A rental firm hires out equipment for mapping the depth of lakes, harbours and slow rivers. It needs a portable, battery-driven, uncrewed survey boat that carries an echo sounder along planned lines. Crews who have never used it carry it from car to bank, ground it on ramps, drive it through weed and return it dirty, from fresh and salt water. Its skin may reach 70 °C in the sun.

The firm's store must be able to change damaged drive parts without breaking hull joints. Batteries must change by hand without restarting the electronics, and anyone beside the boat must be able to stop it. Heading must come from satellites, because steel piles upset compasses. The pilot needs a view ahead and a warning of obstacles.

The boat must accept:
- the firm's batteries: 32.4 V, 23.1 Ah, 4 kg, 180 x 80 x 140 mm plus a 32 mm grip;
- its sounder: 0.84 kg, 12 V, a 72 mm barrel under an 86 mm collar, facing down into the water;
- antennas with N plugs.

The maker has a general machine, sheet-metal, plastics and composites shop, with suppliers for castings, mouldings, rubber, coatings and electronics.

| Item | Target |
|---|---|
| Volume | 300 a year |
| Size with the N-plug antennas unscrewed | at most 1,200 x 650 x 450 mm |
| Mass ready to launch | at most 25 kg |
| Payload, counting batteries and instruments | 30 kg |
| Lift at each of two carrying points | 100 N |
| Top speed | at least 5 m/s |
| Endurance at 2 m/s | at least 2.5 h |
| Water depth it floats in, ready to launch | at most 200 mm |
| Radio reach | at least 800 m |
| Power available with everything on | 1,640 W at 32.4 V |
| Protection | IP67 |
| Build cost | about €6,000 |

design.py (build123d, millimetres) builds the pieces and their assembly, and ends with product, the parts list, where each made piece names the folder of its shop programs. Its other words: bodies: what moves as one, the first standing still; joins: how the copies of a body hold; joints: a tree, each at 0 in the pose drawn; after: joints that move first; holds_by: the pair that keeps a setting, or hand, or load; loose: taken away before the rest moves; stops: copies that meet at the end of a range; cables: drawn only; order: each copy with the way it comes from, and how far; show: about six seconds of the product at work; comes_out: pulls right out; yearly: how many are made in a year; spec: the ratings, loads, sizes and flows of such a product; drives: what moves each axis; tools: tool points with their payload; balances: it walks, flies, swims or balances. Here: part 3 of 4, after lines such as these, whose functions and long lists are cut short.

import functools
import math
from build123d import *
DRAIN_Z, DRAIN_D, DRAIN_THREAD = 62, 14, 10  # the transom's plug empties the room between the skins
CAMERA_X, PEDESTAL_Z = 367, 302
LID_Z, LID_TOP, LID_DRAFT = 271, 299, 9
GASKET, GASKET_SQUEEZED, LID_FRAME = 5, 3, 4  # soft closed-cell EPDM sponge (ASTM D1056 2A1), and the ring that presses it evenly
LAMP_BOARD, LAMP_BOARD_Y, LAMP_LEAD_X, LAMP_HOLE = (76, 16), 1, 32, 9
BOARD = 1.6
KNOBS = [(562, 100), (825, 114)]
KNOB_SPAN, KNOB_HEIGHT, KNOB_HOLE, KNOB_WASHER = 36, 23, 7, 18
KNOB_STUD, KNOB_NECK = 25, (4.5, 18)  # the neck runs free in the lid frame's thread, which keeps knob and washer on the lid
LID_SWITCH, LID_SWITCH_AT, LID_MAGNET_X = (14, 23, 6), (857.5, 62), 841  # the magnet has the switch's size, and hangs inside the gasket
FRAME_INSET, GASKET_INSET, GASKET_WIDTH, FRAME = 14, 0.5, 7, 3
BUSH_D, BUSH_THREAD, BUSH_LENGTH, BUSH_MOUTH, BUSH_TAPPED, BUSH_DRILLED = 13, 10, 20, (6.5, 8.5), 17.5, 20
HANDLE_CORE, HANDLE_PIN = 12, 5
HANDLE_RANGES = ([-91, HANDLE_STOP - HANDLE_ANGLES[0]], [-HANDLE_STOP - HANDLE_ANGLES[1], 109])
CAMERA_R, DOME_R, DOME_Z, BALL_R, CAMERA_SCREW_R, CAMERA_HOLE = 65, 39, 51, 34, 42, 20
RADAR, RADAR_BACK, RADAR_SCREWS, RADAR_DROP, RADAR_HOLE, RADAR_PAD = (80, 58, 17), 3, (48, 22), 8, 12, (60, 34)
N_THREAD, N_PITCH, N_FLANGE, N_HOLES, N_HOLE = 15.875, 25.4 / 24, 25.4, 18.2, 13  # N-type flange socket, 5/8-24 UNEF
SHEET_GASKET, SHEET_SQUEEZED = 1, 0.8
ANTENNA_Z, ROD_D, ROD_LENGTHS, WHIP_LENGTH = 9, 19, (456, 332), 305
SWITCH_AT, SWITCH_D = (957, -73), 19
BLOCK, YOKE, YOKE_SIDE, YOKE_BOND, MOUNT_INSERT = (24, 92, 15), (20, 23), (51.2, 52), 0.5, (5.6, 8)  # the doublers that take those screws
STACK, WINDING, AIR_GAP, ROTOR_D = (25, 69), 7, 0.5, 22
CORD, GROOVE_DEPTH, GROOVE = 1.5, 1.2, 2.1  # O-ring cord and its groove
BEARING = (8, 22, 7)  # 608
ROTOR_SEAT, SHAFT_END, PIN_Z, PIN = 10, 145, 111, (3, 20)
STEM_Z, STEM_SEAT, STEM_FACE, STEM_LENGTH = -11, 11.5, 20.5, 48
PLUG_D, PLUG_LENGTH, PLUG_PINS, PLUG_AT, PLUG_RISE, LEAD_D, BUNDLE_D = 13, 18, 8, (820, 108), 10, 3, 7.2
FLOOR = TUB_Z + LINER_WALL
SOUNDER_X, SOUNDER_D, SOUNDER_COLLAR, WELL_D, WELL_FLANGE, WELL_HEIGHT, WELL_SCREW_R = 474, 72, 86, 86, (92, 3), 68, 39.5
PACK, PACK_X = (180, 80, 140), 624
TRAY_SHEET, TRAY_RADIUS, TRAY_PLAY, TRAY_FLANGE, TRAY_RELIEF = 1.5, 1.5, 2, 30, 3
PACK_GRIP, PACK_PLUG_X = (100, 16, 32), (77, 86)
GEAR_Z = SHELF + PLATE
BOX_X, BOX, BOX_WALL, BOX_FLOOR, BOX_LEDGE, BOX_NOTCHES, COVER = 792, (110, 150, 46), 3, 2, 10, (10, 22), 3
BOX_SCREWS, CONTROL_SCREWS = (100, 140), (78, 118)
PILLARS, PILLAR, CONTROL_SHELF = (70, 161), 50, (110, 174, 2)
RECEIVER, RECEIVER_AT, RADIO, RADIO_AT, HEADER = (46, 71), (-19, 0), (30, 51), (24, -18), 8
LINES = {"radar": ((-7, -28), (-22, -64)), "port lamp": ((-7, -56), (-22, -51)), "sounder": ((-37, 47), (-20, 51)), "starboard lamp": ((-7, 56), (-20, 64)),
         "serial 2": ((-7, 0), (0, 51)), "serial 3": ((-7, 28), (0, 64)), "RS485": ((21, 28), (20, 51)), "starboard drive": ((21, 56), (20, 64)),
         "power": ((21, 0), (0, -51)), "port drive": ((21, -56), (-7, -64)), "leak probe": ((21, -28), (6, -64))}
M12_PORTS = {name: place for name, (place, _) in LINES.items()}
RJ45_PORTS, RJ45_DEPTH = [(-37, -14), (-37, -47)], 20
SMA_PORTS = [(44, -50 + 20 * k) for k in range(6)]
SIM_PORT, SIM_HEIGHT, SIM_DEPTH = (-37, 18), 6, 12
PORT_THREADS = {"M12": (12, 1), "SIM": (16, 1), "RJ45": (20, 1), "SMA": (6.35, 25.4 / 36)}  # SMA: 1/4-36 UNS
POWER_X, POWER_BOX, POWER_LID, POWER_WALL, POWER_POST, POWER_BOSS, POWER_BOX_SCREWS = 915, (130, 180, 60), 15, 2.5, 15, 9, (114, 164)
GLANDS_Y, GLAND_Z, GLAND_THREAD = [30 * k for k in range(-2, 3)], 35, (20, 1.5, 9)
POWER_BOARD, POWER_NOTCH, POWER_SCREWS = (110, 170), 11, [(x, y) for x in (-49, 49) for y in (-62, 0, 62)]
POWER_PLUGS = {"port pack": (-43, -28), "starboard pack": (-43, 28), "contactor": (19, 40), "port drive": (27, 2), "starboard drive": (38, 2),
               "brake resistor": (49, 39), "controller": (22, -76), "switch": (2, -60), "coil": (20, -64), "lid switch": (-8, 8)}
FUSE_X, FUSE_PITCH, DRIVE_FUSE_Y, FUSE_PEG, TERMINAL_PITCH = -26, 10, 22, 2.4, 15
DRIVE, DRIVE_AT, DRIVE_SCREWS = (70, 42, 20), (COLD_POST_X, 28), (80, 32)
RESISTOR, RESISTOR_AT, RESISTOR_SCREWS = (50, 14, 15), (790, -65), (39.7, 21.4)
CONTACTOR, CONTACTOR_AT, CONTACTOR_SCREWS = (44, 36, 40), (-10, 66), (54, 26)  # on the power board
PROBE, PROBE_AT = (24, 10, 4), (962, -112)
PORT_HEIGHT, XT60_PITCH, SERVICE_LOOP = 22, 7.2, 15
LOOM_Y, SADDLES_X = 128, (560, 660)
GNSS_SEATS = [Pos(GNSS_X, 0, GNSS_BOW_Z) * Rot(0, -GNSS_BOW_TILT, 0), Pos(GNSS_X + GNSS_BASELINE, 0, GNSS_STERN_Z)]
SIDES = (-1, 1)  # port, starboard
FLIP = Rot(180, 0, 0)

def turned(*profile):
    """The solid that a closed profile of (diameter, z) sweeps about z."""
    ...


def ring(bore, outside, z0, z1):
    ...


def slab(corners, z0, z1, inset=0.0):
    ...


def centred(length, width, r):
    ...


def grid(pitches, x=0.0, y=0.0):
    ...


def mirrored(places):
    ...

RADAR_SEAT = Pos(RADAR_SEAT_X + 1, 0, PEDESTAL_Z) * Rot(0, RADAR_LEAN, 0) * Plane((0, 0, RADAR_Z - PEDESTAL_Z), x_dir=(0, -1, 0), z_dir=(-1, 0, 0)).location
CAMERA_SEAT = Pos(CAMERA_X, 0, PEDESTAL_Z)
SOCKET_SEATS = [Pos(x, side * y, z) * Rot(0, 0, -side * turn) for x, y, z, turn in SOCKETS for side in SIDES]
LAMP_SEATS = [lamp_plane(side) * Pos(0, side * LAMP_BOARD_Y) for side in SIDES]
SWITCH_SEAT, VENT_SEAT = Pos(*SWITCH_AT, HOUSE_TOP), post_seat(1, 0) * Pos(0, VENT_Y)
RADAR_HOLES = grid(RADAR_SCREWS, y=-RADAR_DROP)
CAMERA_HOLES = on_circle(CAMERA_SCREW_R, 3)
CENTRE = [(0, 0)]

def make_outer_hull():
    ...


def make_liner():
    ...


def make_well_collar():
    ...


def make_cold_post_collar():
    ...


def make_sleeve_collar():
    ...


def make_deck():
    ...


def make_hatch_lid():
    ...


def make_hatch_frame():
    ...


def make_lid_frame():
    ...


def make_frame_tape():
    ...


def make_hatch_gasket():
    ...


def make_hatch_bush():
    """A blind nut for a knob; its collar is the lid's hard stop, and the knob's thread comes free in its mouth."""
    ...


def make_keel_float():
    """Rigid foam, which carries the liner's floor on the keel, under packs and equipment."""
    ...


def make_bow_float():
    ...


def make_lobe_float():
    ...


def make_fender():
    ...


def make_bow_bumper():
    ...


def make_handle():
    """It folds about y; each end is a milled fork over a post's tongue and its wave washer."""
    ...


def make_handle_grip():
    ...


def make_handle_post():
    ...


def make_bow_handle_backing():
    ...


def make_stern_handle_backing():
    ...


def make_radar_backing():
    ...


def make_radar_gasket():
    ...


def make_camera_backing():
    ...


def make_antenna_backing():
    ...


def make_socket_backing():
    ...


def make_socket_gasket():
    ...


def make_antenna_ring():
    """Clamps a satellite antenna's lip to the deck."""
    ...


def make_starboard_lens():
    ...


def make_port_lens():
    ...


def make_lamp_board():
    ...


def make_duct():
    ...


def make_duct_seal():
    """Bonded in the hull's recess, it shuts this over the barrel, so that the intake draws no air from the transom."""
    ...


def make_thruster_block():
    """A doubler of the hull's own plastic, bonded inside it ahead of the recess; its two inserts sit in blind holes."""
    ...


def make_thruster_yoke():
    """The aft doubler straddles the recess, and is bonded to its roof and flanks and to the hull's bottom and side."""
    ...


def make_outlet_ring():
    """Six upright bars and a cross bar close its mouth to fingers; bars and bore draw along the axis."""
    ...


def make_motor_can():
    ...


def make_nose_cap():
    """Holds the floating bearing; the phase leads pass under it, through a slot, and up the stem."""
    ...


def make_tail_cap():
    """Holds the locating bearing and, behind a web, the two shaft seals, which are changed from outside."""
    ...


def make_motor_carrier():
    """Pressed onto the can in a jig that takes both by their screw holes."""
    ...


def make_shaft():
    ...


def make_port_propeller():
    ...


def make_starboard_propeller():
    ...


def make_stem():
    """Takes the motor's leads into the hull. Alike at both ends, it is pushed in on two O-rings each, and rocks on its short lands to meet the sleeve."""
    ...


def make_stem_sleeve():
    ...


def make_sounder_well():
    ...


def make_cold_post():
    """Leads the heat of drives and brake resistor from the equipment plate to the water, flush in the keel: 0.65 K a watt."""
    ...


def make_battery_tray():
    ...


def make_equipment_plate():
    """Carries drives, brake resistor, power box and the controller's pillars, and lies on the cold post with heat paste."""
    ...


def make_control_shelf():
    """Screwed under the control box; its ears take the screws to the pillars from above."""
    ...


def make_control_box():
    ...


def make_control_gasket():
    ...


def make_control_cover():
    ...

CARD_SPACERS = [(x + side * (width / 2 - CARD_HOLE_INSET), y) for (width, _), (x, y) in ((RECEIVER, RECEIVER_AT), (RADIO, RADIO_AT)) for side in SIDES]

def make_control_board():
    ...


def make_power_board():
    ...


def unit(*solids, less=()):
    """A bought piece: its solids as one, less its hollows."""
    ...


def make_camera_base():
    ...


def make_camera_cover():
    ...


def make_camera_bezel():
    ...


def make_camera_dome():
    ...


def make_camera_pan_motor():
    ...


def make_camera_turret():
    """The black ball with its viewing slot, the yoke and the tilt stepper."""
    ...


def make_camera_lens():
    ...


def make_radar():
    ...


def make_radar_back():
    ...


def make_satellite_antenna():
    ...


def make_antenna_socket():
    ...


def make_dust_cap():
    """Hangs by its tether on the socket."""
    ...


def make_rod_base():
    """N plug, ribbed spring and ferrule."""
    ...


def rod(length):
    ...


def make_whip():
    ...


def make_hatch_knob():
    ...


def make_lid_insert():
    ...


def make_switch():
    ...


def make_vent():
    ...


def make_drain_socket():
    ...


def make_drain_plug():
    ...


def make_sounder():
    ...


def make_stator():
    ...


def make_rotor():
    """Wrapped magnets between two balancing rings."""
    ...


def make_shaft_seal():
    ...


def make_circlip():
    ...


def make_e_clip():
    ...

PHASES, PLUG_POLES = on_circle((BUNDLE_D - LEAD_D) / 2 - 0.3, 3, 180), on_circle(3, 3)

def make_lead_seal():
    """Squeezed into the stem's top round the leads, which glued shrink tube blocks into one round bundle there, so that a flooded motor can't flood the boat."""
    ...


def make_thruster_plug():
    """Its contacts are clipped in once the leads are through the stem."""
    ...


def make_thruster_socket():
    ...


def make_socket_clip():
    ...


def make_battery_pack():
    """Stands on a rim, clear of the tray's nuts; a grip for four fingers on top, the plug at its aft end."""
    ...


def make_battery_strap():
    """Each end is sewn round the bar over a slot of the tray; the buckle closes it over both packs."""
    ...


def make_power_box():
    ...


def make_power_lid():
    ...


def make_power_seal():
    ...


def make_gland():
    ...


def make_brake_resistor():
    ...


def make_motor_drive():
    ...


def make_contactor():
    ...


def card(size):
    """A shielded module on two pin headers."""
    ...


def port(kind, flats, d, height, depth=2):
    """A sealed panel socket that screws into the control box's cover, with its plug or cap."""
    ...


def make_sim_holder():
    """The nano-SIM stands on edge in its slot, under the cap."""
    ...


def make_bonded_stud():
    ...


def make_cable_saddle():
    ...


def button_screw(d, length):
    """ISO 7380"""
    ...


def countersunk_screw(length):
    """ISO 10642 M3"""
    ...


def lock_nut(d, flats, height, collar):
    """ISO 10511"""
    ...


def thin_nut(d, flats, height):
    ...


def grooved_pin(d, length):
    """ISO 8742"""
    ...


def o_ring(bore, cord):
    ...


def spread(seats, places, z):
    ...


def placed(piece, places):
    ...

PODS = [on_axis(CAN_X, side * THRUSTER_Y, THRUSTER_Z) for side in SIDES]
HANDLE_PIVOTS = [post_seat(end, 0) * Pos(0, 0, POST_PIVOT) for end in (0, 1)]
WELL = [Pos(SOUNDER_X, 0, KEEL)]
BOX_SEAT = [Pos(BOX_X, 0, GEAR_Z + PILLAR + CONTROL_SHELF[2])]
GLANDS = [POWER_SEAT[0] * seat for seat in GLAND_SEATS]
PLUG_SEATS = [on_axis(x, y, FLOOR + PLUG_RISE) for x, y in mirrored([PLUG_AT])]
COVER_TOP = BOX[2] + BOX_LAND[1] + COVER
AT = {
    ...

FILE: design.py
    "Card screw": [at * FLIP for at in spread(BOX_SEAT, CARD_SPACERS, BOX_LEDGE)] + spread(BOX_SEAT, CARD_SPACERS, BOX_LEDGE + 2 * BOARD + HEADER),
    "Satellite receiver": spread(BOX_SEAT, [RECEIVER_AT], BOX_LEDGE + BOARD),
    "Radio card": spread(BOX_SEAT, [RADIO_AT], BOX_LEDGE + BOARD),
    "Control gasket": spread(BOX_SEAT, CENTRE, BOX[2]),
    "Control cover": spread(BOX_SEAT, CENTRE, COVER_TOP - COVER),
    "Cover screw": spread(BOX_SEAT, grid(BOX_SCREWS), COVER_TOP),
    "M12 port": spread(BOX_SEAT, M12_PORTS.values(), COVER_TOP),
    "RJ45 port": spread(BOX_SEAT, RJ45_PORTS, COVER_TOP),
    "SMA port": spread(BOX_SEAT, SMA_PORTS, COVER_TOP),
    "SIM holder": spread(BOX_SEAT, [SIM_PORT], COVER_TOP),
    "SIM cap": spread(BOX_SEAT, [SIM_PORT], COVER_TOP + SIM_HEIGHT),
}

if __name__ == "__main__":
    assembly = Compound(children=[
        *placed(make_outer_hull(), AT["Outer hull"]),  # Outer hull
        *placed(make_liner(), AT["Liner"]),  # Liner
        *placed(make_deck(), AT["Deck"]),  # Deck
        *placed(make_keel_float(), AT["Keel float"]),  # Keel float
        *placed(make_bow_float(), AT["Bow float"]),  # Bow float
        *placed(make_lobe_float(), AT["Lobe float"]),  # Lobe float
        *placed(make_well_collar(), AT["Well collar"]),  # Well collar
        *placed(make_cold_post_collar(), AT["Cold post collar"]),  # Cold post collar
        *placed(make_sleeve_collar(), AT["Sleeve collar"]),  # Sleeve collar
        *placed(make_drain_socket(), AT["Drain socket"]),  # Drain socket
        *placed(make_drain_plug(), AT["Drain plug"]),  # Drain plug
        *placed(o_ring(11, CORD), AT["Drain O-ring"]),  # Drain O-ring
        *placed(make_fender(), AT["Fender"]),  # Fender
        *placed(make_bow_bumper(), AT["Bow bumper"]),  # Bow bumper
        *placed(make_hatch_frame(), AT["Hatch frame"]),  # Hatch frame
        *placed(make_hatch_bush(), AT["Hatch bush"]),  # Hatch bush
        *placed(thin_nut(BUSH_THREAD, 16, 5), AT["Bush nut"]),  # Bush nut
        *placed(unit(slab(centred(*LID_SWITCH[:2], 1), 0, LID_SWITCH[2])), AT["Lid switch"]),  # Lid switch
        *placed(make_hatch_gasket(), AT["Hatch gasket"]),  # Hatch gasket
        *placed(make_lid_frame(), AT["Lid frame"]),  # Lid frame
        *placed(make_frame_tape(), AT["Frame tape"]),  # Frame tape
        *placed(make_hatch_lid(), AT["Hatch lid"]),  # Hatch lid
        *placed(make_lid_insert(), AT["Lid insert"]),  # Lid insert
        *placed(unit(slab(centred(*LID_SWITCH[:2], 1), 0, LID_SWITCH[2])), AT["Lid magnet"]),  # Lid magnet
        *placed(unit(ring(6.4, KNOB_WASHER, 0, 1.6)), AT["Knob washer"]),  # Knob washer
        *placed(make_hatch_knob(), AT["Hatch knob"]),  # Hatch knob
        *placed(make_handle(), AT["Handle"]),  # Handle
        *placed(make_handle_grip(), AT["Handle grip"]),  # Handle grip
        *placed(make_handle_post(), AT["Handle post"]),  # Handle post
        *placed(grooved_pin(HANDLE_PIN, 20), AT["Handle pin"]),  # Handle pin
        *placed(unit(ring(5.3, 10, 0, 0.5)), AT["Handle wave washer"]),  # Handle wave washer
        *placed(make_bow_handle_backing(), AT["Bow handle backing"]),  # Bow handle backing
        *placed(make_stern_handle_backing(), AT["Stern handle backing"]),  # Stern handle backing
        *placed(lock_nut(6, 10, 5.2, 7), AT["Post nut"]),  # Post nut
        *placed(make_port_lens(), AT["Port lens"]),  # Port lens
        *placed(make_starboard_lens(), AT["Starboard lens"]),  # Starboard lens
        *placed(make_lamp_board(), AT["Lamp board"]),  # Lamp board
        *placed(make_camera_base(), AT["Camera base"]),  # Camera base
        *placed(make_camera_cover(), AT["Camera cover"]),  # Camera cover
        *placed(make_camera_bezel(), AT["Camera bezel"]),  # Camera bezel
        *placed(make_camera_dome(), AT["Camera dome"]),  # Camera dome
        *placed(make_camera_pan_motor(), AT["Camera pan motor"]),  # Camera pan motor
        *placed(make_camera_turret(), AT["Camera turret"]),  # Camera turret
        *placed(make_camera_lens(), AT["Camera lens"]),  # Camera lens
        *placed(o_ring(100, 2), AT["Camera O-ring"]),  # Camera O-ring
        *placed(make_camera_backing(), AT["Camera backing"]),  # Camera backing
        *placed(button_screw(4, 12), AT["Camera screw"]),  # Camera screw
        *placed(make_radar(), AT["Radar"]),  # Radar
        *placed(make_radar_back(), AT["Radar back"]),  # Radar back
        *placed(make_radar_gasket(), AT["Radar gasket"]),  # Radar gasket
        *placed(make_radar_backing(), AT["Radar backing"]),  # Radar backing
        *placed(button_screw(3, 10), AT["Radar screw"]),  # Radar screw
        *placed(make_satellite_antenna(), AT["Satellite antenna"]),  # Satellite antenna
        *placed(o_ring(50, CORD), AT["Antenna O-ring"]),  # Antenna O-ring
        *placed(make_antenna_ring(), AT["Antenna ring"]),  # Antenna ring
        *placed(make_antenna_backing(), AT["Antenna backing"]),  # Antenna backing
        *placed(countersunk_screw(10), AT["Ring screw"]),  # Ring screw
        *placed(make_socket_gasket(), AT["Socket gasket"]),  # Socket gasket
        *placed(make_antenna_socket(), AT["Antenna socket"]),  # Antenna socket
        *placed(make_socket_backing(), AT["Socket backing"]),  # Socket backing
        *placed(button_screw(3, 10), AT["Socket screw"]),  # Socket screw
        *placed(make_dust_cap(), AT["Dust cap"]),  # Dust cap
        *placed(make_rod_base(), AT["Long rod base"]),  # Long rod base
        *placed(rod(ROD_LENGTHS[0]), AT["Long rod"]),  # Long rod
        *placed(make_rod_base(), AT["Short rod base"]),  # Short rod base
        *placed(rod(ROD_LENGTHS[1]), AT["Short rod"]),  # Short rod
        *placed(make_whip(), AT["Whip"]),  # Whip
        *placed(make_switch(), AT["Stop switch"]),  # Stop switch
        *placed(thin_nut(SWITCH_D, 22, 3), AT["Switch nut"]),  # Switch nut
        *placed(make_vent(), AT["Vent"]),  # Vent
        *placed(make_duct(), AT["Duct"]),  # Duct
        *placed(make_duct_seal(), AT["Duct seal"]),  # Duct seal
        *placed(button_screw(4, 12), AT["Thruster screw"]),  # Thruster screw
        *placed(make_thruster_block(), AT["Thruster block"]),  # Thruster block
        *placed(make_thruster_yoke(), AT["Thruster yoke"]),  # Thruster yoke
        *placed(unit(ring(4, MOUNT_INSERT[0], 0, MOUNT_INSERT[1])), AT["Thruster insert"]),  # Thruster insert
        *placed(make_outlet_ring(), AT["Outlet ring"]),  # Outlet ring
        *placed(unit(ring(3, 4, -4, 0)), AT["Outlet insert"]),  # Outlet insert
        *placed(countersunk_screw(8), AT["Outlet screw"]),  # Outlet screw
        *placed(make_motor_carrier(), AT["Motor carrier"]),  # Motor carrier
        *placed(countersunk_screw(10), AT["Carrier screw"]),  # Carrier screw
        *placed(make_motor_can(), AT["Motor can"]),  # Motor can
        *placed(make_nose_cap(), AT["Nose cap"]),  # Nose cap
        *placed(make_tail_cap(), AT["Tail cap"]),  # Tail cap
        *placed(o_ring(37.5, CORD), AT["Nose O-ring"]),  # Nose O-ring
        *placed(o_ring(36.5, CORD), AT["Tail O-ring"]),  # Tail O-ring
        *placed(countersunk_screw(8), AT["Cap screw"]),  # Cap screw
        *placed(make_stator(), AT["Stator"]),  # Stator
        *placed(make_rotor(), AT["Rotor"]),  # Rotor
        *placed(make_shaft(), AT["Shaft"]),  # Shaft
        *placed(unit(ring(BEARING[0], 12.5, 0, BEARING[2])), AT["Bearing inner ring"]),  # Bearing inner ring
        *placed(unit(ring(13.1, BEARING[1], 0, BEARING[2])), AT["Bearing outer ring"]),  # Bearing outer ring
        *placed(make_circlip(), AT["Circlip"]),  # Circlip
        *placed(make_e_clip(), AT["E-clip"]),  # E-clip
        *placed(make_shaft_seal(), AT["Shaft seal"]),  # Shaft seal
        *placed(make_port_propeller(), AT["Port propeller"]),  # Port propeller
        *placed(make_starboard_propeller(), AT["Starboard propeller"]),  # Starboard propeller
        *placed(grooved_pin(*PIN), AT["Drive pin"]),  # Drive pin
        *placed(unit(ring(6.4, 12, 0, 1.6)), AT["Propeller washer"]),  # Propeller washer
        *placed(lock_nut(6, 10, 5.2, 7), AT["Propeller nut"]),  # Propeller nut
        *placed(make_stem(), AT["Stem"]),  # Stem
        *placed(o_ring(13.5, CORD), AT["Stem O-ring"]),  # Stem O-ring
        *placed(make_lead_seal(), AT["Lead seal"]),  # Lead seal
        *placed(make_thruster_plug(), AT["Thruster plug"]),  # Thruster plug
        *placed(make_thruster_socket(), AT["Thruster socket"]),  # Thruster socket
        *placed(make_socket_clip(), AT["Socket clip"]),  # Socket clip
        *placed(make_stem_sleeve(), AT["Stem sleeve"]),  # Stem sleeve
        *placed(make_sounder_well(), AT["Sounder well"]),  # Sounder well
        *placed(make_sounder(), AT["Sounder"]),  # Sounder
        *placed(o_ring(68.5, 2), AT["Sounder O-ring"]),  # Sounder O-ring
        *placed(button_screw(3, 12), AT["Sounder screw"]),  # Sounder screw
        *placed(make_cold_post(), AT["Cold post"]),  # Cold post
        *placed(button_screw(4, 12), AT["Cold post screw"]),  # Cold post screw
        *placed(make_bonded_stud(), AT["Bonded stud"]),  # Bonded stud
        *placed(lock_nut(4, 7, 3.2, 5), AT["Stud nut"]),  # Stud nut
        *placed(make_battery_tray(), AT["Battery tray"]),  # Battery tray
        *placed(make_battery_pack(), AT["Battery pack"]),  # Battery pack
        *placed(make_battery_strap(), AT["Battery strap"]),  # Battery strap
        *placed(make_cable_saddle(), AT["Cable saddle"]),  # Cable saddle
        *placed(unit(slab(centred(*PROBE[:2], 2), 0, PROBE[2])), AT["Leak probe"]),  # Leak probe
        *placed(make_equipment_plate(), AT["Equipment plate"]),  # Equipment plate
        *placed(unit(turned((0, 0), (12, 0), (10.1, -2), (0, -2))), AT["Plate foot"]),  # Plate foot
        *placed(button_screw(3, 8), AT["Equipment screw"]),  # Equipment screw
        *placed(make_motor_drive(), AT["Motor drive"]),  # Motor drive
        *placed(make_brake_resistor(), AT["Brake resistor"]),  # Brake resistor
        *placed(make_contactor(), AT["Contactor"]),  # Contactor
        *placed(button_screw(3, 10), AT["Contactor screw"]),  # Contactor screw
        *placed(lock_nut(3, 5.5, 2.4, 4), AT["Contactor nut"]),  # Contactor nut
        *placed(unit(turned((0, 0), (3, 0), (3, 9.6), (2.3, 10), (0, 10))), AT["Equipment stud"]),  # Equipment stud
        *placed(lock_nut(3, 5.5, 2.4, 4), AT["Equipment nut"]),  # Equipment nut
        *placed(make_power_box(), AT["Power box"]),  # Power box
        *placed(make_power_seal(), AT["Power seal"]),  # Power seal
        *placed(make_power_lid(), AT["Power lid"]),  # Power lid
        *placed(button_screw(4, 25), AT["Power lid screw"]),  # Power lid screw
        *placed(make_gland(), AT["Gland"]),  # Gland
        *placed(thin_nut(GLAND_THREAD[0], 24, 5), AT["Gland nut"]),  # Gland nut
        *placed(make_power_board(), AT["Power board"]),  # Power board
        *placed(button_screw(3, 6), AT["Board screw"]),  # Board screw
        *placed(unit(turned((0, 0), (4, 0), (4, 9.5), (3.1, 10), (0, 10))), AT["Pillar stud"]),  # Pillar stud
        *placed(thin_nut(4, 8, PILLAR), AT["Pillar"]),  # Pillar
        *placed(make_control_shelf(), AT["Control shelf"]),  # Control shelf
        *placed(button_screw(4, 12), AT["Shelf screw"]),  # Shelf screw
        *placed(make_control_box(), AT["Control box"]),  # Control box
        *placed(make_control_board(), AT["Control board"]),  # Control board
        *placed(thin_nut(3, 5.5, HEADER), AT["Card spacer"]),  # Card spacer
        *placed(button_screw(3, 5), AT["Card screw"]),  # Card screw
        *placed(card(RECEIVER), AT["Satellite receiver"]),  # Satellite receiver
        *placed(card(RADIO), AT["Radio card"]),  # Radio card
        *placed(make_control_gasket(), AT["Control gasket"]),  # Control gasket
        *placed(make_control_cover(), AT["Control cover"]),  # Control cover
        *placed(button_screw(3, 10), AT["Cover screw"]),  # Cover screw
        *placed(port("M12", 16, 14, PORT_HEIGHT), AT["M12 port"]),  # M12 port
        *placed(port("RJ45", 23, 22, PORT_HEIGHT, RJ45_DEPTH), AT["RJ45 port"]),  # RJ45 port
        *placed(port("SMA", 9, 8, PORT_HEIGHT), AT["SMA port"]),  # SMA port
        *placed(make_sim_holder(), AT["SIM holder"]),  # SIM holder
        *placed(port("M12", 16, 14, 5), AT["SIM cap"]),  # SIM cap
    ])


# ---------------------------------------------------------------- what each piece is
def made(material, finish, **more):
    return {"material": material, "finish": finish, **more}


def bought(name, finish, grams, **more):
    return {"bought": name, "finish": finish, "grams": grams, **more}


def a4(name):
    """A standard part in marine stainless steel."""
    return {"bought": name, "material": STAINLESS, "finish": "stainless steel"}


def seal(size):
    return {"bought": f"ORING {size}", "material": "silicone"}


def thread(male, d, pitch, z0, z1, place=(0, 0)):
    return {"male": male, "d": d, "pitch": pitch, "from": [*place, z0], "to": [*place, z1]}


def port_thread(kind):
    return [thread(True, *PORT_THREADS[kind], 0, -COVER - 2)]


SHEET, BAR, STAINLESS = "aluminium 5052-H32", "aluminium 6061-T6", "stainless steel 316"
YELLOW, ANODISED = "#ffae00 paint", "anodised aluminium"
CAMERA = "pan-tilt dome camera with two geared stepper motors, 3 MP, IP67, 12 V 8 W"
RADAR_UNIT = "millimetre-wave radar 0.2 to 40 m, CAN, IP67, 12 V 2.5 W"
MOTOR = "frameless brushless inrunner motor 40 x 58, 32.4 V 800 W 7200 rpm"
LONG_ROD = "4G glass-fibre rod antenna 456 mm on a spring base, N plug"
SHORT_ROD = "2.4 GHz glass-fibre rod antenna 332 mm on a spring base, N plug"
BALL_BEARING = {"bought": "ball bearing 608-2RS", "material": "stainless steel 420", "finish": "stainless steel"}

N_PLUG = [thread(False, N_THREAD, N_PITCH, 0, 18 + SHEET_SQUEEZED - ANTENNA_Z)]
POWER_BOX_THREADS = [*(thread(False, 3, 0.5, POWER_BOSS, POWER_WALL, p) for p in POWER_SCREWS), *(thread(False, 3, 0.5, 0, 8, p) for p in grid(POWER_BOX_SCREWS)),
                     *(thread(False, 4, 0.7, POWER_BOX[2], POWER_BOX[2] - 12, p) for p in grid(POWER_BOX_SCREWS))]
PIECES = {
    "Outer hull": made("ASA", YELLOW),
    "Liner": made("ASA", "dark grey plastic"),
    "Deck": made("ASA", YELLOW),
    "Keel float": made("foam", "white foam"),
    "Bow float": made("foam", "white foam"),
    "Lobe float": made("foam", "white foam"),
    "Well collar": made("ASA", "dark grey plastic"),
    "Cold post collar": made("ASA", "dark grey plastic"),
    "Sleeve collar": made("ASA", "dark grey plastic"),
    "Drain socket": bought("flanged transom drain socket M10 x 1, ASA", "black plastic", 2, threads=[thread(False, DRAIN_THREAD, 1, 2, -10)]),
    "Drain plug": bought("screw-in drain plug M10 x 1, nylon", "black plastic", 2, threads=[thread(True, DRAIN_THREAD, 1, 0, -10)]),
    "Drain O-ring": seal("11x1.5"),
    "Fender": bought("EPDM rub rail, U-channel 16 x 13, by the metre", "black rubber", 290, material="rubber EPDM"),
    "Bow bumper": made("rubber EPDM", "black rubber"),
    "Hatch frame": made(SHEET, "aluminium", threads=[thread(False, BUSH_THREAD, 1, FRAME, 0, p) for p in mirrored(KNOBS)]),
    "Hatch bush": made(STAINLESS, "stainless steel", threads=[thread(True, BUSH_THREAD, 1, -BUSH_LENGTH, -1.5)]),
    "Bush nut": a4("ISO4035 M10x1"),
    "Lid switch": bought("sealed reed switch 23 x 14 x 6 on a two-core lead, IP67, closed by its magnet within 15 mm", "black plastic", 6),
    "Hatch gasket": made("foam", "black foam"),
    "Lid frame": made(SHEET, ANODISED, threads=[thread(False, 6, 1, LID_FRAME, 0, p) for p in mirrored(KNOBS)]),
    "Frame tape": made("foam", "grey foam"),
    "Hatch lid": made("ASA", YELLOW),
    "Lid insert": bought("closed-end threaded insert M4, stainless 316", "stainless steel", 1.5),
    "Lid magnet": bought("potted magnet 23 x 14 x 6 for the reed switch", "black plastic", 6),
    "Knob washer": a4("large washer ISO 7093, 6.4 x 18"),
    "Hatch knob": bought("captive wing knob M6 x 25, nylon with a necked stainless 316 stud", "black plastic", 9, threads=[thread(True, 6, 1, -KNOB_NECK[1], -KNOB_STUD)]),
    "Handle": made("aluminium A356", "black paint"),
    "Handle grip": made("rubber EPDM", "black rubber"),
    "Handle post": made(STAINLESS, "stainless steel"),
    "Handle pin": a4("centre-grooved pin ISO 8742, 5 x 20"),
    "Handle wave washer": a4("DIN137 M5"),
    "Bow handle backing": made(SHEET, "aluminium"),
    "Stern handle backing": made(SHEET, "aluminium"),
    "Post nut": a4("ISO10511 M6"),
    "Port lens": made("PC", "#e01818 clear plastic"),
    "Starboard lens": made("PC", "#10a860 clear plastic"),
    "Lamp board": made("FR4", "white plastic"),
    "Camera base": bought(CAMERA, "white paint", 250, threads=[thread(False, 4, 0.7, 0, 9, p) for p in CAMERA_HOLES]),
    "Camera cover": bought(CAMERA, "black plastic", 40),
    "Camera bezel": bought(CAMERA, "black plastic", 20),
    "Camera dome": bought(CAMERA, "#34363a clear plastic", 30),
    "Camera pan motor": bought(CAMERA, "zinc steel", 40),
    "Camera turret": bought(CAMERA, "black plastic", 65),
    "Camera lens": bought(CAMERA, "black plastic", 45),
    "Camera O-ring": seal("100x2"),
    "Camera backing": made(SHEET, "aluminium"),
    "Camera screw": a4("ISO7380 M4x12"),
    "Radar": bought(RADAR_UNIT, "#2b2829 plastic", 60),
    "Radar back": bought(RADAR_UNIT, "aluminium", 45, threads=[thread(False, 3, 0.5, 0, 7, p) for p in RADAR_HOLES]),
    "Radar gasket": made("silicone", "black rubber"),
    "Radar backing": made(SHEET, "aluminium"),
    "Radar screw": a4("ISO7380 M3x10"),
    "Satellite antenna": bought("multi-band GNSS antenna, 62 mm, IP67, TNC", "white plastic", 70),
    "Antenna O-ring": seal("50x1.5"),
    "Antenna ring": made(BAR, YELLOW),
    "Antenna backing": made(SHEET, "aluminium"),
    "Ring screw": a4("ISO10642 M3x10"),
    "Socket gasket": made("silicone", "black rubber"),
    "Antenna socket": bought("N-type coaxial flange socket, sealed", "nickel", 24, threads=[thread(True, N_THREAD, N_PITCH, 18, 5)]),
    "Socket backing": made(SHEET, "aluminium"),
    "Socket screw": a4("ISO7380 M3x10"),
    "Dust cap": bought("tethered dust cap for N sockets", "black rubber", 2, material="rubber EPDM"),
    "Long rod base": bought(LONG_ROD, "black plastic", 60, threads=N_PLUG),
    "Long rod": bought(LONG_ROD, "#8c8c8e plastic", 55),
    "Short rod base": bought(SHORT_ROD, "black plastic", 60, threads=N_PLUG),
    "Short rod": bought(SHORT_ROD, "#8c8c8e plastic", 38),
    "Whip": bought("UHF whip antenna 305 mm, N plug", "black plastic", 45, threads=N_PLUG),
    "Stop switch": bought("latching push switch 19 mm, IP67, 48 V 3 A", "stainless steel", 22, threads=[thread(True, SWITCH_D, 1, 0, -16)]),
    "Switch nut": bought("panel nut M19 x 1, stainless 316", "stainless steel", 3, threads=[thread(False, SWITCH_D, 1, 0, 3)]),
    "Vent": bought("self-adhesive membrane vent 19 mm, IP67", "white plastic", 0.1),
    "Duct": made("PP-GF30", "black plastic"),
    "Duct seal": made("foam", "black foam"),
    "Thruster screw": a4("ISO7380 M4x12"),
    "Thruster block": made("ASA", "dark grey plastic"),
    "Thruster yoke": made("ASA", "dark grey plastic"),
    "Thruster insert": bought("knurled heat-set insert M4 x 8, stainless 316", "stainless steel", 0.9, material=STAINLESS, threads=[thread(False, 4, 0.7, 0, MOUNT_INSERT[1])]),
    "Outlet ring": made("ASA", "white plastic"),
    "Outlet insert": {"bought": "INSERT M3x4"},
    "Outlet screw": a4("ISO10642 M3x8"),
    "Motor carrier": made(BAR, ANODISED),
    "Carrier screw": a4("ISO10642 M3x10"),
    "Motor can": made(BAR, ANODISED),
    "Nose cap": made(BAR, ANODISED),
    "Tail cap": made(BAR, ANODISED),
    "Nose O-ring": seal("37.5x1.5"),
    "Tail O-ring": seal("36.5x1.5"),
    "Cap screw": a4("ISO10642 M3x8"),
    "Stator": bought(MOTOR, "copper", 270),
    "Rotor": bought(MOTOR, "#b9a94a plastic", 105),
    "Shaft": made(STAINLESS, "stainless steel"),
    "Bearing inner ring": BALL_BEARING,
    "Bearing outer ring": BALL_BEARING,
    "Circlip": bought("internal circlip DIN 472 22 x 1, stainless", "stainless steel", 1, flexible=True),
    "E-clip": a4("DIN6799 7"),
    "Shaft seal": bought("radial shaft seal 8 x 16 x 5, NBR", "black rubber", 1.5, material="rubber NBR"),
    "Port propeller": made("aluminium A356", "black paint"),
    "Starboard propeller": made("aluminium A356", "black paint"),
    "Drive pin": a4("centre-grooved pin ISO 8742, 3 x 20"),
    "Propeller washer": a4("ISO7089 M6"),
    "Propeller nut": a4("ISO10511 M6"),
    "Stem": made(BAR, ANODISED),
    "Stem O-ring": seal("13.5x1.5"),
    "Lead seal": bought("cable sealing insert 10.8 x 7.2 x 10", "black rubber", 1, material="rubber NBR"),
    "Thruster plug": bought("keyed three-pole cable plug, 3.5 mm sprung contacts, 60 A", "black plastic", 6),
    "Thruster socket": bought("keyed three-pole cable socket, 3.5 mm, 60 A", "black plastic", 7),
    "Socket clip": bought("adhesive cable clip 13 mm", "white plastic", 2),
    "Stem sleeve": made("ABS", "black plastic"),
    "Sounder well": made("ABS", "black plastic"),
    "Sounder": bought("echo sounder 200 kHz with temperature sensor, 12 V 10 W, IP67", "black plastic", 840),
    "Sounder O-ring": seal("68.5x2"),
    "Sounder screw": a4("ISO7380 M3x12"),
    "Cold post": made(BAR, ANODISED),
    "Cold post screw": a4("ISO7380 M4x12"),
    "Bonded stud": bought("bonding stud M4 x 9 on a 22 mm base, stainless 316", "stainless steel", 5, threads=[thread(True, 4, 0.7, 9, 0)]),
    "Stud nut": a4("ISO10511 M4"),
    "Battery tray": made(SHEET, "aluminium"),
    "Battery pack": bought("lithium-ion battery pack 9S7P 32.4 V 23.1 Ah with protection board and thermistor", "#30343a plastic", 4000),
    "Battery strap": bought("webbing strap 25 mm with a side-release buckle", "black fabric", 20, material="fabric"),
    "Cable saddle": bought("adhesive flat cable saddle 46 mm", "white plastic", 4),
    "Leak probe": bought("adhesive two-wire leak probe", "white plastic", 2),
    "Equipment plate": made(SHEET, "aluminium"),
    "Plate foot": {"bought": "FOOT 12x2"},
    "Equipment screw": a4("ISO7380 M3x8"),
    "Motor drive": bought("potted sensorless brushless speed controller, reversible, with current limit and telemetry, 50 V 60 A", "aluminium", 120),
    "Brake resistor": bought("aluminium-clad braking resistor HS50, 1.5 ohm", "aluminium", 30),
    "Contactor": bought("sealed DC contactor 80 A, coil 12 V 3 W", "black plastic", 110),
    "Contactor screw": a4("ISO7380 M3x10"),
    "Contactor nut": a4("ISO10511 M3"),
    "Equipment stud": a4("STUD M3x10"),
    "Equipment nut": a4("ISO10511 M3"),
    "Power box": bought("polycarbonate enclosure base 180 x 130 x 60 with M20 knock-outs, IP67", "grey plastic", 215, threads=POWER_BOX_THREADS),
    "Power seal": bought("gasket for an enclosure 180 x 130", "black rubber", 3, material="silicone"),
    "Power lid": bought("clear polycarbonate enclosure lid 180 x 130 x 15, IP67", "clear", 95),
    "Power lid screw": a4("ISO7380 M4x25"),
    "Gland": bought("nylon cable gland M20 x 1.5 with a multi-hole insert, IP68", "black plastic", 9, threads=[thread(True, *GLAND_THREAD[:2], 0, -GLAND_THREAD[2])]),
    "Gland nut": bought("nylon gland nut M20 x 1.5", "black plastic", 2, threads=[thread(False, *GLAND_THREAD[:2], 0, 5)]),
    "Power board": made("FR4", "green plastic"),
    "Board screw": a4("ISO7380 M3x6"),
    "Pillar stud": a4("STUD M4x10"),
    "Pillar": bought("hexagon spacer M4 x 50, tapped at both ends, aluminium", "aluminium", 6, threads=[thread(False, 4, 0.7, 0, 12), thread(False, 4, 0.7, PILLAR, PILLAR - 12)]),
    "Control shelf": made(SHEET, "aluminium"),
    "Shelf screw": a4("ISO7380 M4x12"),
    "Control box": made(BAR, ANODISED),
    "Control board": made("FR4", "green plastic"),
    "Card spacer": bought("hexagon spacer M3 x 8, tapped through, nickel-plated brass", "nickel", 1.3, threads=[thread(False, 3, 0.5, 0, HEADER)]),
    "Card screw": a4("ISO7380 M3x5"),
    "Satellite receiver": bought("dual-antenna RTK GNSS receiver card 46 x 71, 3.3 V 1.5 W", "tin", 24),
    "Radio card": bought("4G, 2.4 GHz and UHF router card with nano-SIM and two Ethernet ports, 12 V 4 W", "tin", 15),
    "Control gasket": made("foam", "black foam"),
    "Control cover": made(SHEET, ANODISED),
    "Cover screw": a4("ISO7380 M3x10"),
    "M12 port": bought("keyed M12 panel connector with plug or cap, IP67", "nickel", 11, threads=port_thread("M12")),
    "RJ45 port": bought("RJ45 panel connector M20 with plug or cap, IP67", "black plastic", 14, threads=port_thread("RJ45")),
    "SMA port": bought("SMA coaxial bulkhead connector with plug, sealed", "brass", 5, threads=port_thread("SMA")),
    "SIM holder": bought("push-push nano-SIM panel holder M16 with a flat lead, IP67", "nickel", 10, threads=[*port_thread("SIM"), thread(False, *PORT_THREADS["M12"], SIM_HEIGHT, 0)]),
    "SIM cap": bought("sealed blanking cap M12 x 1", "black plastic", 2, threads=port_thread("M12")),
}


def every(*pieces):
    return [f"{piece}-{k + 1}" for piece in pieces for k in range(len(AT[piece]))]


def half(k, *pieces):
    """The port (0) or starboard (1) copies; of the handles' pieces, the bow's or the stern's; of the tapes, the deck's or the lid's."""
    return [copy for piece in pieces for copy in every(piece)[k * len(AT[piece]) // 2:(k + 1) * len(AT[piece]) // 2]]


def place_of(copy):
    piece, _, number = copy.rpartition("-")
    return AT[piece][int(number) - 1]


def pairs(a, b, how):
    """Joins each copy of a to the copy of b that carries it."""
    return [[copy, every(b)[k * len(AT[b]) // len(AT[a])], how] for k, copy in enumerate(every(a))]


# ---------------------------------------------------------------- order of assembly
UP, DOWN, AFT, AHEAD = (0, 0, 1), (0, 0, -1), (1, 0, 0), (-1, 0, 0)
PROPELLERS = ["Port propeller-1", "Starboard propeller-1"]
DOUBLERS = [copy for k in (0, 1) for copy in half(k, "Thruster block", "Thruster yoke")]


def put(copies, way=None, travel=40):
    return [{"put": copies, "from": list(way), "travel": travel} if way else {"put": copies}]


def each(copies, travel=25):
    """One step a copy, each coming in along its own z."""
    return [step for copy in copies for step in put([copy], Plane(place_of(copy)).z_dir, travel)]


def group(name, steps):
    return [{"group": name, "steps": steps}]


def thruster_order(k):
    def its(*pieces):
        return half(k, *pieces)

    side = ("port", "starboard")[k]
    inner, outer, screws, seals, rings = its("Bearing inner ring"), its("Bearing outer ring"), its("Cap screw"), its("Shaft seal"), its("Stem O-ring")
    return (
        group(f"{side} shaft", put(its("Shaft")) + put([inner[1], outer[1]], AFT, 70) + put(its("E-clip"), DOWN, 15))
        + group(f"{side} can", put(its("Motor can")) + put(its("Stator"), AHEAD, 80) + put(its("Motor carrier"), AHEAD, 50))
        + group(f"{side} nose", put(its("Nose cap")) + put(its("Nose O-ring"), AFT, 10))
        + group(f"{side} stem", put(its("Stem")) + put(rings[1:2], DOWN, 12) + put(rings[:1], DOWN, 12) + each(rings[2:], 12) + each(its("Lead seal")))
        + group(f"{side} motor",
                put(its("Tail cap")) + put(its("Tail O-ring"), AHEAD, 10) + put([f"@{side} shaft"], AHEAD, 75)
                + put(its("Circlip"), AHEAD, 80) + put(its("Rotor"), AHEAD, 70) + put([inner[0], outer[0]], AHEAD, 10)
                + put([f"@{side} can"], AHEAD, 90) + put([f"@{side} nose"], AHEAD, 20) + each(screws, 12) + each(seals, 55)
                + each(its("Drive pin")) + put([PROPELLERS[k]], AFT) + each(its("Propeller washer", "Propeller nut")))
        + group(f"{side} thruster", put(its("Duct")) + put([f"@{side} motor"], AFT, 160) + each(its("Carrier screw"), 14)
                + put([f"@{side} stem"], UP, 25))
        + put(its("Duct seal"), DOWN, 100) + put([f"@{side} thruster"], DOWN, 100) + put(its("Thruster screw"), DOWN, 20)
        + [{"put": its(piece), "path": [[out, 0, 0], [0, 0, 140], [0, -SIDES[k] * 50, 0], [-40, 0, 0], [0, 0, 80]]} for piece, out in (("Thruster socket", -20), ("Thruster plug", 10))]
        + group(f"{side} outlet", put(its("Outlet ring")) + each(its("Outlet insert"), 8))
        + put([f"@{side} outlet"], AFT, 80) + each(its("Outlet screw"), 12))


def handle_order(k):
    name, out = ("bow handle", "stern handle")[k], Plane(HANDLE_PIVOTS[k]).z_dir
    pins = half(k, "Handle pin")
    return (group(name, put(half(k, "Handle")) + [{"put": half(k, "Handle grip"), "in_place": "poured"}]  # compression moulded round it
                  + put(half(k, "Handle post"), -out, 25) + put(half(k, "Handle wave washer"), Plane(HANDLE_PIVOTS[k]).x_dir, 20)
                  + put(pins[:1], (0, -1, 0), 25) + put(pins[1:], (0, 1, 0), 25))
            + put([f"@{name}"], out, 20))


# Only bonded pieces and the sounder go in before the deck; the rest passes through the hatch, and comes out that way.
# A template on the cold post sets the floor's height and the studs' places while their adhesive cures.
ORDER = (
    put(every("Outer hull"))
    + [step for k, doubler in enumerate(DOUBLERS) for step in group(f"doubler {k + 1}", put([doubler]) + put(every("Thruster insert")[2 * k:2 * k + 2], DOWN, 12)) + put([f"@doubler {k + 1}"], UP, 150)]
    + put(every("Stem sleeve", "Sounder well", "Cold post", "Keel float"), UP, 150) + each(every("Drain socket", "Drain O-ring", "Drain plug"))
    + group("liner", put(every("Liner")) + put(every("Bow float", "Lobe float"), DOWN, 90) + put(every("Cable saddle", "Socket clip", "Leak probe"), UP, 90))
    + put(["@liner"], UP, 100) + put(every("Well collar", "Cold post collar", "Sleeve collar", "Bonded stud"), UP, 90)
    + group("sounder", put(every("Sounder")) + put(every("Sounder O-ring"), DOWN, 20)) + put(["@sounder"], UP, 150) + put(every("Sounder screw"), UP)
    + group("deck",
            put(every("Deck")) + put(half(0, "Frame tape"), DOWN, 120) + put(every("Hatch frame"), DOWN, 120)
            + each(every("Bow handle backing", "Stern handle backing", "Camera backing", "Radar backing", "Antenna backing", "Socket backing"), 15)
            + put(every("Hatch bush"), UP) + put(every("Bush nut", "Lid switch"), DOWN, 15) + put(every("Hatch gasket"), UP) + handle_order(0) + handle_order(1) + each(every("Post nut"), 15)
            + each(every("Lamp board", "Port lens", "Starboard lens", "Socket gasket", "Antenna socket", "Socket screw", "Dust cap"))
            + each(every("Antenna O-ring", "Satellite antenna", "Antenna ring", "Ring screw", "Stop switch", "Switch nut", "Vent"), 32)
            + each(every("Radar gasket")) + put(every("Radar", "Radar back"), Plane(RADAR_SEAT).z_dir, 20) + each(every("Radar screw"), 15)
            + each(every("Camera O-ring")) + put(every("Camera base", "Camera cover", "Camera bezel", "Camera dome", "Camera pan motor", "Camera turret", "Camera lens"), UP) + each(every("Camera screw")))
    + put(["@deck"], UP, 60)
    + [{"put": every("Fender"), "in_place": "wound"}]  # pushed onto the seam once round
    + put(every("Bow bumper"), AHEAD, 200)
    + group("power board", put(every("Power board")) + put(every("Contactor"), UP) + put(every("Contactor screw"), DOWN) + put(every("Contactor nut"), UP, 60))
    + group("power box", put(every("Power box")) + put(every("Gland"), AHEAD) + put(every("Gland nut"), AFT, 15) + put(["@power board"], UP, 70) + put(every("Board screw")[4:], UP, 70)
            + put(every("Power seal"), UP) + put(every("Power lid"), UP) + put(every("Power lid screw"), UP))
    + group("equipment", put(every("Equipment plate")) + put(every("Pillar stud", "Equipment stud", "Plate foot"), DOWN) + put(every("Motor drive", "Brake resistor"), UP)
            + put(every("Equipment nut"), UP) + put(every("Pillar"), UP) + put(["@power box"], UP, 70) + put(half(0, "Equipment screw"), DOWN))
    + [{"put": every("Battery tray"), "path": [[0, 0, 15], [80, 0, 0], [0, 0, 200]]}] + put(half(0, "Stud nut"), UP, 200)
    + [{"put": ["@equipment"], "path": [[0, 0, TRAY_FLANGE + 5], [-140, 0, 0], [0, 0, 170]]}] + put(half(1, "Stud nut") + every("Cold post screw"), UP, 200)
    + group("cover", put(every("Control cover")) + put(every("M12 port", "RJ45 port", "SMA port", "SIM holder"), UP) + put(every("SIM cap"), UP))
    + group("autopilot", put(every("Control board")) + put(every("Card spacer"), UP) + put(half(0, "Card screw"), DOWN))
    + group("controller", put(every("Control box")) + put(["@autopilot"], UP, 50) + put(every("Board screw")[:4], UP, 50) + put(every("Satellite receiver", "Radio card"), UP, 50)
            + put(half(1, "Card screw"), UP) + put(every("Control gasket"), UP) + put(["@cover"], UP) + put(every("Cover screw"), UP)
            + put(every("Control shelf"), DOWN) + put(half(1, "Equipment screw"), DOWN))
    + put(["@controller"], UP, 150) + put(every("Shelf screw"), UP, 150)
    + thruster_order(0) + thruster_order(1)
    + [step for pack in every("Battery pack") for step in put([pack], UP, 200)]
    + [{"put": every("Battery strap"), "in_place": "tied"}]  # sewn to the tray on the bench, and only buckled here
    + group("lid", put(every("Hatch lid")) + put(every("Lid insert"), UP) + put(half(1, "Frame tape"), DOWN) + put(every("Lid frame", "Lid magnet"), DOWN))
    + put(["@lid"], UP, 60) + put(every("Knob washer"), UP) + put(every("Hatch knob"), UP)
    + put(half(0, "Long rod base", "Long rod"), UP) + put(half(1, "Long rod base", "Long rod"), UP) + put(every("Short rod base", "Short rod"), UP) + put(every("Whip"), UP))


# ---------------------------------------------------------------- harness
def cable(d, colour, *points):
    """A cable that runs smoothly through the points."""
    points = [Vector(p) for p in points]
    legs = [(b - a).normalized() for a, b in zip(points, points[1:])]
    ways = [(a + b).normalized() for a, b in zip(legs[:1] + legs, legs + legs[-1:])]
    return [{"d": d, "finish": f"{colour} rubber", "through": [["hull", p, way] for p, way in zip(points, ways)]}]


def twin(d, gap, *points):
    """Plus and minus side by side, the gap apart."""
    return [lead for colour, f in (("red", 0.5), ("black", -0.5)) for lead in cable(d, colour, *(Vector(p) + Vector(gap) * f for p in points))]


def on(seat, x, y, z):
    return (seat * Pos(x, y, z)).position


def down_to_port(place):
    return [on(BOX_SEAT[0], *place, COVER_TOP + PORT_HEIGHT + rise) for rise in (18, 0)]


def over_to_port(x, y, place):
    """From beside the controller, in an arch to one of its ports."""
    above, end = down_to_port(place)
    return [(x, y, end.Z + 5), ((x + above.X) / 2, (y + above.Y) / 2, above.Z + 18), above, end]


def out_of_power_box(name, gland, y=0.0, z=0.0):
    """From a plug on the power board, over its parts and out through a gland."""
    start, mouth = on(AT["Power board"][0], *POWER_PLUGS[name], BOARD), on(GLANDS[gland], z, y, -18)
    return [start, start + Vector(0, 0, 18), (start + mouth) / 2 + Vector(12, 0, 26), mouth, *(on(GLANDS[gland], z, y, out) for out in (-6, 8, 24))]


def loom(side, lane, place):
    """Aft along the liner's floor through the saddles, then up behind the packs and over to a port of the controller."""
    y, z = side * (LOOM_Y + lane), FLOOR + 6.5
    return [(490, y, z + 6), *((x + dx, y, z) for x, dx in zip(sorted(SADDLES_X * 2), (-30, -8, 8, 20))), (722, y, 140), *over_to_port(750, y * 0.8, place)]


STATOR_LEAD = [(-14.3, STACK[0] - WINDING, 0), (-13.8, 8, 0), (-13.6, 5, 0), (-7.5, -3, 50), (4, STEM_Z + 1, 75), (12, STEM_Z, 90), (STEM_SEAT + STEM_LENGTH, STEM_Z, 90), (90, STEM_Z, 90)]  # up, aft, heading


def side_cables(k):
    side, name = SIDES[k], ("port", "starboard")[k]
    pack, drive, pod, lamp, plug = AT["Battery pack"][k], AT["Motor drive"][k], PODS[k], LAMP_SEATS[k], PLUG_SEATS[k]
    fore, aft, stem = SOCKET_SEATS[k], SOCKET_SEATS[2 + k], AT["Stem sleeve"][k]
    top, lane, level = PACK[2] + 4, GLANDS_Y[2 + 2 * side], GEAR_Z + GLAND_Z
    leads = twin(4.6, (0, XT60_PITCH, 0), *out_of_power_box(f"{name} pack", 2 + 2 * side), (790, lane, level), (748, lane, level), (727, lane, level + 20), (727, lane, 215),
                 on(pack, PACK_PLUG_X[1] + 14, 0, top - 4), on(pack, PACK_PLUG_X[1], 0, top))
    leads += twin(4, (0, XT60_PITCH, 0), *out_of_power_box(f"{name} drive", 2 + side), on(drive, 32, 0, GLAND_Z), on(drive, 20, 0, DRIVE[2] + 6), on(drive, 19, 0, DRIVE[2]))
    for n, (colour, (x, y)) in enumerate(zip(("red", "yellow", "blue"), PHASES)):
        leads += cable(LEAD_D, colour, on(drive, 5 * n - 5, side * 12, DRIVE[2]), on(drive, 5 * n - 5, side * 24, DRIVE[2] + 8), on(drive, 5 * n - 4, side * 56, DRIVE[2] + 2),
                       *(on(plug, x, y, -PLUG_LENGTH - out) for out in (14, 0)))
        leads += cable(LEAD_D, colour, *(on(pod * Pos(up, 0, z) * Rot(0, -turn, 0), x, -y, 0) for up, z, turn in STATOR_LEAD),
                       on(stem, x + 4, y - side * 14, 60 + x), on(stem, x + 8, y - side * 40, 44 + x), *(on(plug, x, y, PLUG_LENGTH + out) for out in (22, 0)))
    leads += cable(3, "grey", on(drive, 12, side * 12, DRIVE[2]), on(drive, 14, side * 24, DRIVE[2] + 8), (796, side * 84, 140), (806, side * 96, 165), *over_to_port(812, side * 90, M12_PORTS[f"{name} drive"]))
    leads += twin(1.4, (0, 2.5, 0), on(lamp, LAMP_LEAD_X, 0, 0), on(lamp, LAMP_LEAD_X, 0, -22), (390, side * 128, 150), *loom(side, 8, M12_PORTS[f"{name} lamp"]))
    leads += cable(2.8, "black", on(fore, 0, 0, -15.2), on(fore, 0, -side * 3, -34), (458, side * 160, 135), *loom(side, 16, SMA_PORTS[(0, 5)[k]]))
    leads += cable(2.8, "black", on(aft, 0, -side * 6, -13), on(aft, 0, -side * 40, -12), *over_to_port(875, side * 66, SMA_PORTS[(1, 4)[k]]))
    return leads


def resistor_lead(side):
    resistor, end = AT["Brake resistor"][0], side * RESISTOR[0] / 2
    run = [on(resistor, 20, 13, 22), on(resistor, -32, 11, 20)] * (side < 0)
    return cable(2.5, "white", *(p + Vector(0, side * 2.5) for p in out_of_power_box("brake resistor", 2, 0, -3.5)), (814, -12, 132), (817, -40, 128), *run,
                 on(resistor, end + side * 12, 4, 12), on(resistor, end, 0, 8))


def jumper(d, start, end, z, depth=2):
    """Inside the control box, from a port in the cover to the board or a card. Its service loop lets the cover lift 100 mm for plugging."""
    a, b, box = Vector(start), Vector(end), BOX_SEAT[0]
    middle = Vector(min(max((a.X + b.X) / 2, -8), 32), min(max((a.Y + b.Y) / 2, -44), 44))
    loop = [middle + (b - a).normalized().rotate(Axis.Z, 90 * k - 90) * SERVICE_LOOP + Vector(0, 0, 38 - 2 * k) for k in range(5)]
    return cable(d, "grey", on(box, *start, COVER_TOP - COVER - depth), *(on(box, *p) for p in loop), on(box, *end, CARD_TOP + 4), on(box, *end, z))


CARD_TOP = BOX_LEDGE + 2 * BOARD + HEADER + 3
# Rails
#   Pack bus, 32.4 V (37.8 full), 50 A: each pack by a 6 mm2 pair, two 30 A fuses and an ideal diode on the power board.
#   Drive rail, 32.4 V, 2 x 25 A: from the bus through the 80 A contactor, then by a 30 A fuse and a 4 mm2 pair to each motor drive.
#     It is precharged through the stop switch and 47 ohm. The controller reads it before arming, and so finds a welded contact too.
#     Above 43 V its own chopper puts the braking current into the 1.5 ohm resistor, up to 1.2 kW.
#   12 V, 1 A: from the bus through a 3 A fuse, the stop switch and a converter to the contactor's coil, the radio card and the 3.3 V rail.
#     A 47 uF electrolytic behind the stop switch damps its lead, so that the converters' input doesn't overshoot when it closes.
#   Deck rail, 12 V, 3.2 A: from a second converter, with a resettable fuse on the control board for each branch; 15 W are left for the payload ports.
#   3.3 V, 0.7 A: from the control board's converter to its processor, inertial unit, line drivers and satellite receiver.
# Loads and inputs
#   Motors: three phases from each drive to a keyed plug under the hatch, and on through the stem to the stator; sensorless, no brake.
#   Motor drives: limited to 25 A; throttle from the control board, and current, speed and temperature back to it, by a grey cable each.
#   Stop switch: takes the 12 V and the precharge away, so that the contactor drops both drives; the controller's arming transistor in the coil's return drops it too.
#   Lid switch: feeds a two-pole relay on the power board, with one pole in the coil's feed and one in the precharge; the 12 V stays on.
#     The controller senses the coil's current, and disarms when it stops.
#   Power box to controller: eight cores, for both 12 V rails, the coil's return and the voltages of bus and drive rail.
#   Camera with its two steppers: 12 V and Ethernet by one cable from an RJ45 port. Radar: 12 V and CAN. Sounder: 12 V and RS232.
#   Lamps: a pair each from the control board's lamp transistor. Leak probe: a pair to an input. Antennas: six coaxial leads to the SMA ports.
CABLES = (
    side_cables(0) + side_cables(1) + resistor_lead(-1) + resistor_lead(1)
    + [lead for s in SIDES for lead in cable(4.6, "red", *(on(AT["Power board"][0] * Pos(*POWER_PLUGS["contactor"]), s * TERMINAL_PITCH / 2, -z / 5, BOARD + z) for z in (0, 28)),
                                             *(on(AT["Contactor"][0], s * 10 + x, y, CONTACTOR[2] + 5) for x, y in ((12, -22), (0, -4))))]
    + twin(1.4, (2.5, 0, 0), *(on(AT["Power board"][0] * Pos(*POWER_PLUGS["coil"]), 0, z / 3, BOARD + z) for z in (0, 22)), *(on(AT["Contactor"][0], 0, -CONTACTOR[1] / 2 - out, 22) for out in (24, 0)))
    + twin(1.4, (1.2, 2.5, 1.2), *out_of_power_box("switch", 2, -4), (815, -14, 151), (814, -50, 152), (815, -94, 152), (850, -108, 180), (930, -84, 202), on(SWITCH_SEAT, 0, 0, -50), on(SWITCH_SEAT, 0, 0, -30))
    + cable(5, "grey", *out_of_power_box("controller", 2, 1, 2), (790, 0, 146), (748, 0, 146), (727, 0, 166), (727, 0, 215), *over_to_port(729, 2, M12_PORTS["power"]))
    + twin(1.4, (0, 2.5, 0), *(on(AT["Leak probe"][0], -PROBE[0] / 2 - out, 0, 2 + out / 4) for out in (0, 14)), (895, -102, 190), *over_to_port(860, -80, M12_PORTS["leak probe"]))
    + cable(2.5, "grey", *out_of_power_box("lid switch", 3, 0, 4.2), (812, 38, 150.5), (814, 66, 152), (815, 94, 152), (850, 108, 180), (858, 106, 225), (858, 100, 262),
            *(on(AT["Lid switch"][0], 0, -LID_SWITCH[1] / 2 - out, 3 + out / 4) for out in (14, 0)))
    + cable(5.5, "blue", on(CAMERA_SEAT, 0, 0, -14), on(CAMERA_SEAT, 0, 0, -60), (400, -80, 150), *loom(-1, -3, RJ45_PORTS[1]))
    + cable(4.5, "black", on(RADAR_SEAT, 0, -RADAR_DROP, -14), on(RADAR_SEAT, 0, -RADAR_DROP - 3, -32), (342, -20, 235), (390, -75, 140), *loom(-1, -14, M12_PORTS["radar"]))
    + cable(5, "black", on(WELL[0], 0, 0, WELL_HEIGHT + 34), on(WELL[0], -3, 2, WELL_HEIGHT + 56), (435, 35, 178), (425, 90, 140), *loom(1, -14, M12_PORTS["sounder"]))
    + cable(2.8, "black", on(GNSS_SEATS[0], 0, 0, -18), on(GNSS_SEATS[0], 2, 0, -32), (200, 3, 191), (285, 20, 194), (400, 95, 140), *loom(1, -3, SMA_PORTS[3]))
    + cable(2.8, "black", on(GNSS_SEATS[1], 0, 0, -18), on(GNSS_SEATS[1], -4, 0, -40), (900, -4, 222), *over_to_port(872, -8, SMA_PORTS[2]))
    + [lead for start, end in LINES.values() for lead in jumper(3.5, start, end, BOX_LEDGE + BOARD)]
    + [lead for x, y in SMA_PORTS[2:4] for lead in jumper(1.8, (x, y), (RECEIVER_AT[0] + 14, y), CARD_TOP)]
    + [lead for n, start in enumerate(SMA_PORTS[:2] + SMA_PORTS[4:]) for lead in jumper(1.8, start, (RADIO_AT[0] + 6, RADIO_AT[1] - 12 + 8 * n), CARD_TOP)]
    + [lead for n, (x, y) in enumerate(RJ45_PORTS) for lead in jumper(1.8, (x + 9, y), (RADIO_AT[0] - 6, RADIO_AT[1] - 12 * n), CARD_TOP, RJ45_DEPTH - 3)]
    + jumper(0.3, (SIM_PORT[0] + 7, SIM_PORT[1]), (RADIO_AT[0] - 6, RADIO_AT[1] + 12), CARD_TOP, SIM_DEPTH - 1))

SPINNING = ("Shaft", "Rotor", "Bearing inner ring", "E-clip", "Drive pin", "Propeller washer", "Propeller nut")
# Skins, backings and inserts are bonded, and the hatch's frames taped; fender, lenses, posts, bushes and switch are bedded in adhesive sealant.
# All screws in the thrusters' metal threads have thread-locker, which also keeps the water out of them; the propellers' bores are greased.
BONDED = {
    "Outer hull": ["Liner", "Keel float", "Thruster block", "Thruster yoke", "Stem sleeve", "Sounder well", "Cold post", "Drain socket", "Duct seal", "Fender", "Bow bumper"],
    "Liner": ["Deck", "Keel float", "Bow float", "Lobe float", "Sleeve collar", "Well collar", "Cold post collar", "Bonded stud", "Cable saddle", "Socket clip", "Leak probe"],
    "Stem sleeve": ["Sleeve collar"], "Sounder well": ["Well collar"], "Cold post": ["Cold post collar"],
    "Deck": ["Fender", "Bow bumper", "Hatch gasket", "Bow handle backing", "Stern handle backing", "Camera backing", "Radar backing", "Antenna backing", "Socket backing",
             "Lamp board", "Port lens", "Starboard lens", "Handle post", "Hatch bush", "Stop switch", "Vent"],
    "Long rod base": ["Long rod"], "Short rod base": ["Short rod"],
    "Hatch lid": ["Lid insert", "Lid magnet"], "Hatch frame": ["Lid switch"], "Motor can": ["Stator"], "Shaft": ["Rotor"], "Equipment plate": ["Plate foot"],
}
PRESSED = {
    "Motor can": ["Motor carrier"], "Shaft": ["Bearing inner ring", "Drive pin"], "Handle post": ["Handle pin"], "Tail cap": ["Shaft seal"],
    "Stem": ["Lead seal"], "Thruster socket": ["Thruster plug"],
    "Outlet ring": ["Outlet insert"],  # knurled, and melted in
    "Equipment plate": ["Pillar stud", "Equipment stud"],  # clinched into the sheet
    "Antenna socket": ["Dust cap"],  # the tether's eye is stretched over the socket
}
MOULDED_OVER = {"Handle": ["Handle grip"]}
CLIPPED = {"Socket clip": ["Thruster socket"]}
TIED = {"Battery tray": ["Battery strap"]}
KNOB_NAMES, KNOB_OUT = [f"{end} {side} knob" for end in ("forward", "aft") for side in ("port", "starboard")], 8.5 * 360
EYE = [CAMERA_X, 0, PEDESTAL_Z + DOME_Z]

product = {
    "name": "Uncrewed survey boat",
    "yearly": 300,
    "pieces": {name: piece if "bought" in piece else {"folder": name.lower().replace(" ", "_"), **piece} for name, piece in PIECES.items()},
    "bodies": {
        "hull": every("Outer hull"),
        "port propeller": [PROPELLERS[0], *half(0, *SPINNING)],
        "starboard propeller": [PROPELLERS[1], *half(1, *SPINNING)],
        "camera turret": every("Camera turret"),
        "camera lens": every("Camera lens"),
        "hatch lid": every("Hatch lid", "Lid insert", "Lid magnet", "Lid frame", "Knob washer") + half(1, "Frame tape"),
        **{knob: [copy] for knob, copy in zip(KNOB_NAMES, every("Hatch knob"))},
        "bow handle": half(0, "Handle", "Handle grip"),
        "stern handle": half(1, "Handle", "Handle grip"),
    },
    "joins": [join for table, how in ((BONDED, "glue"), (PRESSED, "press"), (MOULDED_OVER, "overmould"), (CLIPPED, "clamp"), (TIED, "tie"))
              for host, pieces in table.items() for piece in pieces for join in pairs(piece, host, how)]
             + [[tape, face, "glue"] for tape, face in zip(every("Frame tape") * 2, every("Deck", "Hatch lid", "Hatch frame", "Lid frame"))]
             + [[post, plate, "glue"] for post, plate in zip(every("Handle post"), every("Bow handle backing", "Stern handle backing"))]
             + [[insert, DOUBLERS[k // 2], "press"] for k, insert in enumerate(every("Thruster insert"))],  # knurled, and melted in
    "joints": [
        {"name": "port propeller", "type": "hinge", "on": "hull", "moves": "port propeller", "at": PODS[0].position, "axis": AFT},
        {"name": "starboard propeller", "type": "hinge", "on": "hull", "moves": "starboard propeller", "at": PODS[1].position, "axis": AHEAD},
        {"name": "camera pan", "type": "hinge", "on": "hull", "moves": "camera turret", "at": EYE, "axis": UP, "range": [-177.5, 177.5]},
        {"name": "camera tilt", "type": "hinge", "on": "camera turret", "moves": "camera lens", "at": EYE, "axis": [0, 1, 0], "range": [0, 75]},
        {"name": "bow handle", "type": "hinge", "on": "hull", "moves": "bow handle", "at": HANDLE_PIVOTS[0].position, "axis": [0, 1, 0], "range": HANDLE_RANGES[0],
         "holds_by": ["Handle wave washer-1", "Handle-1"]},
        {"name": "stern handle", "type": "hinge", "on": "hull", "moves": "stern handle", "at": HANDLE_PIVOTS[1].position, "axis": [0, 1, 0], "range": HANDLE_RANGES[1],
         "holds_by": ["Handle wave washer-3", "Handle-2"]},
        *({"name": knob, "type": "screw", "on": "hull", "moves": knob, "at": place.position, "axis": UP, "pitch": 1, "range": [0, KNOB_OUT], "comes_out": True}  # of its bush; it leaves with the lid
          for knob, place in zip(KNOB_NAMES, AT["Hatch knob"])),
        {"name": "hatch", "type": "slide", "on": "hull", "moves": "hatch lid", "at": [PACK_X, 0, LID_TOP], "axis": UP, "range": [0, 60], "loose": True,
         "after": dict.fromkeys(KNOB_NAMES, KNOB_OUT)},
    ],
    "stops": [
        {"joint": "bow handle", "at": HANDLE_RANGES[0][0], "between": ["Handle grip-1", "Deck-1"]},
        {"joint": "bow handle", "at": HANDLE_RANGES[0][1], "between": ["Handle-1", "Handle post-1"]},
        {"joint": "stern handle", "at": HANDLE_RANGES[1][0], "between": ["Handle-2", "Handle post-3"]},
        {"joint": "stern handle", "at": HANDLE_RANGES[1][1], "between": ["Handle grip-2", "Deck-1"]},
    ],
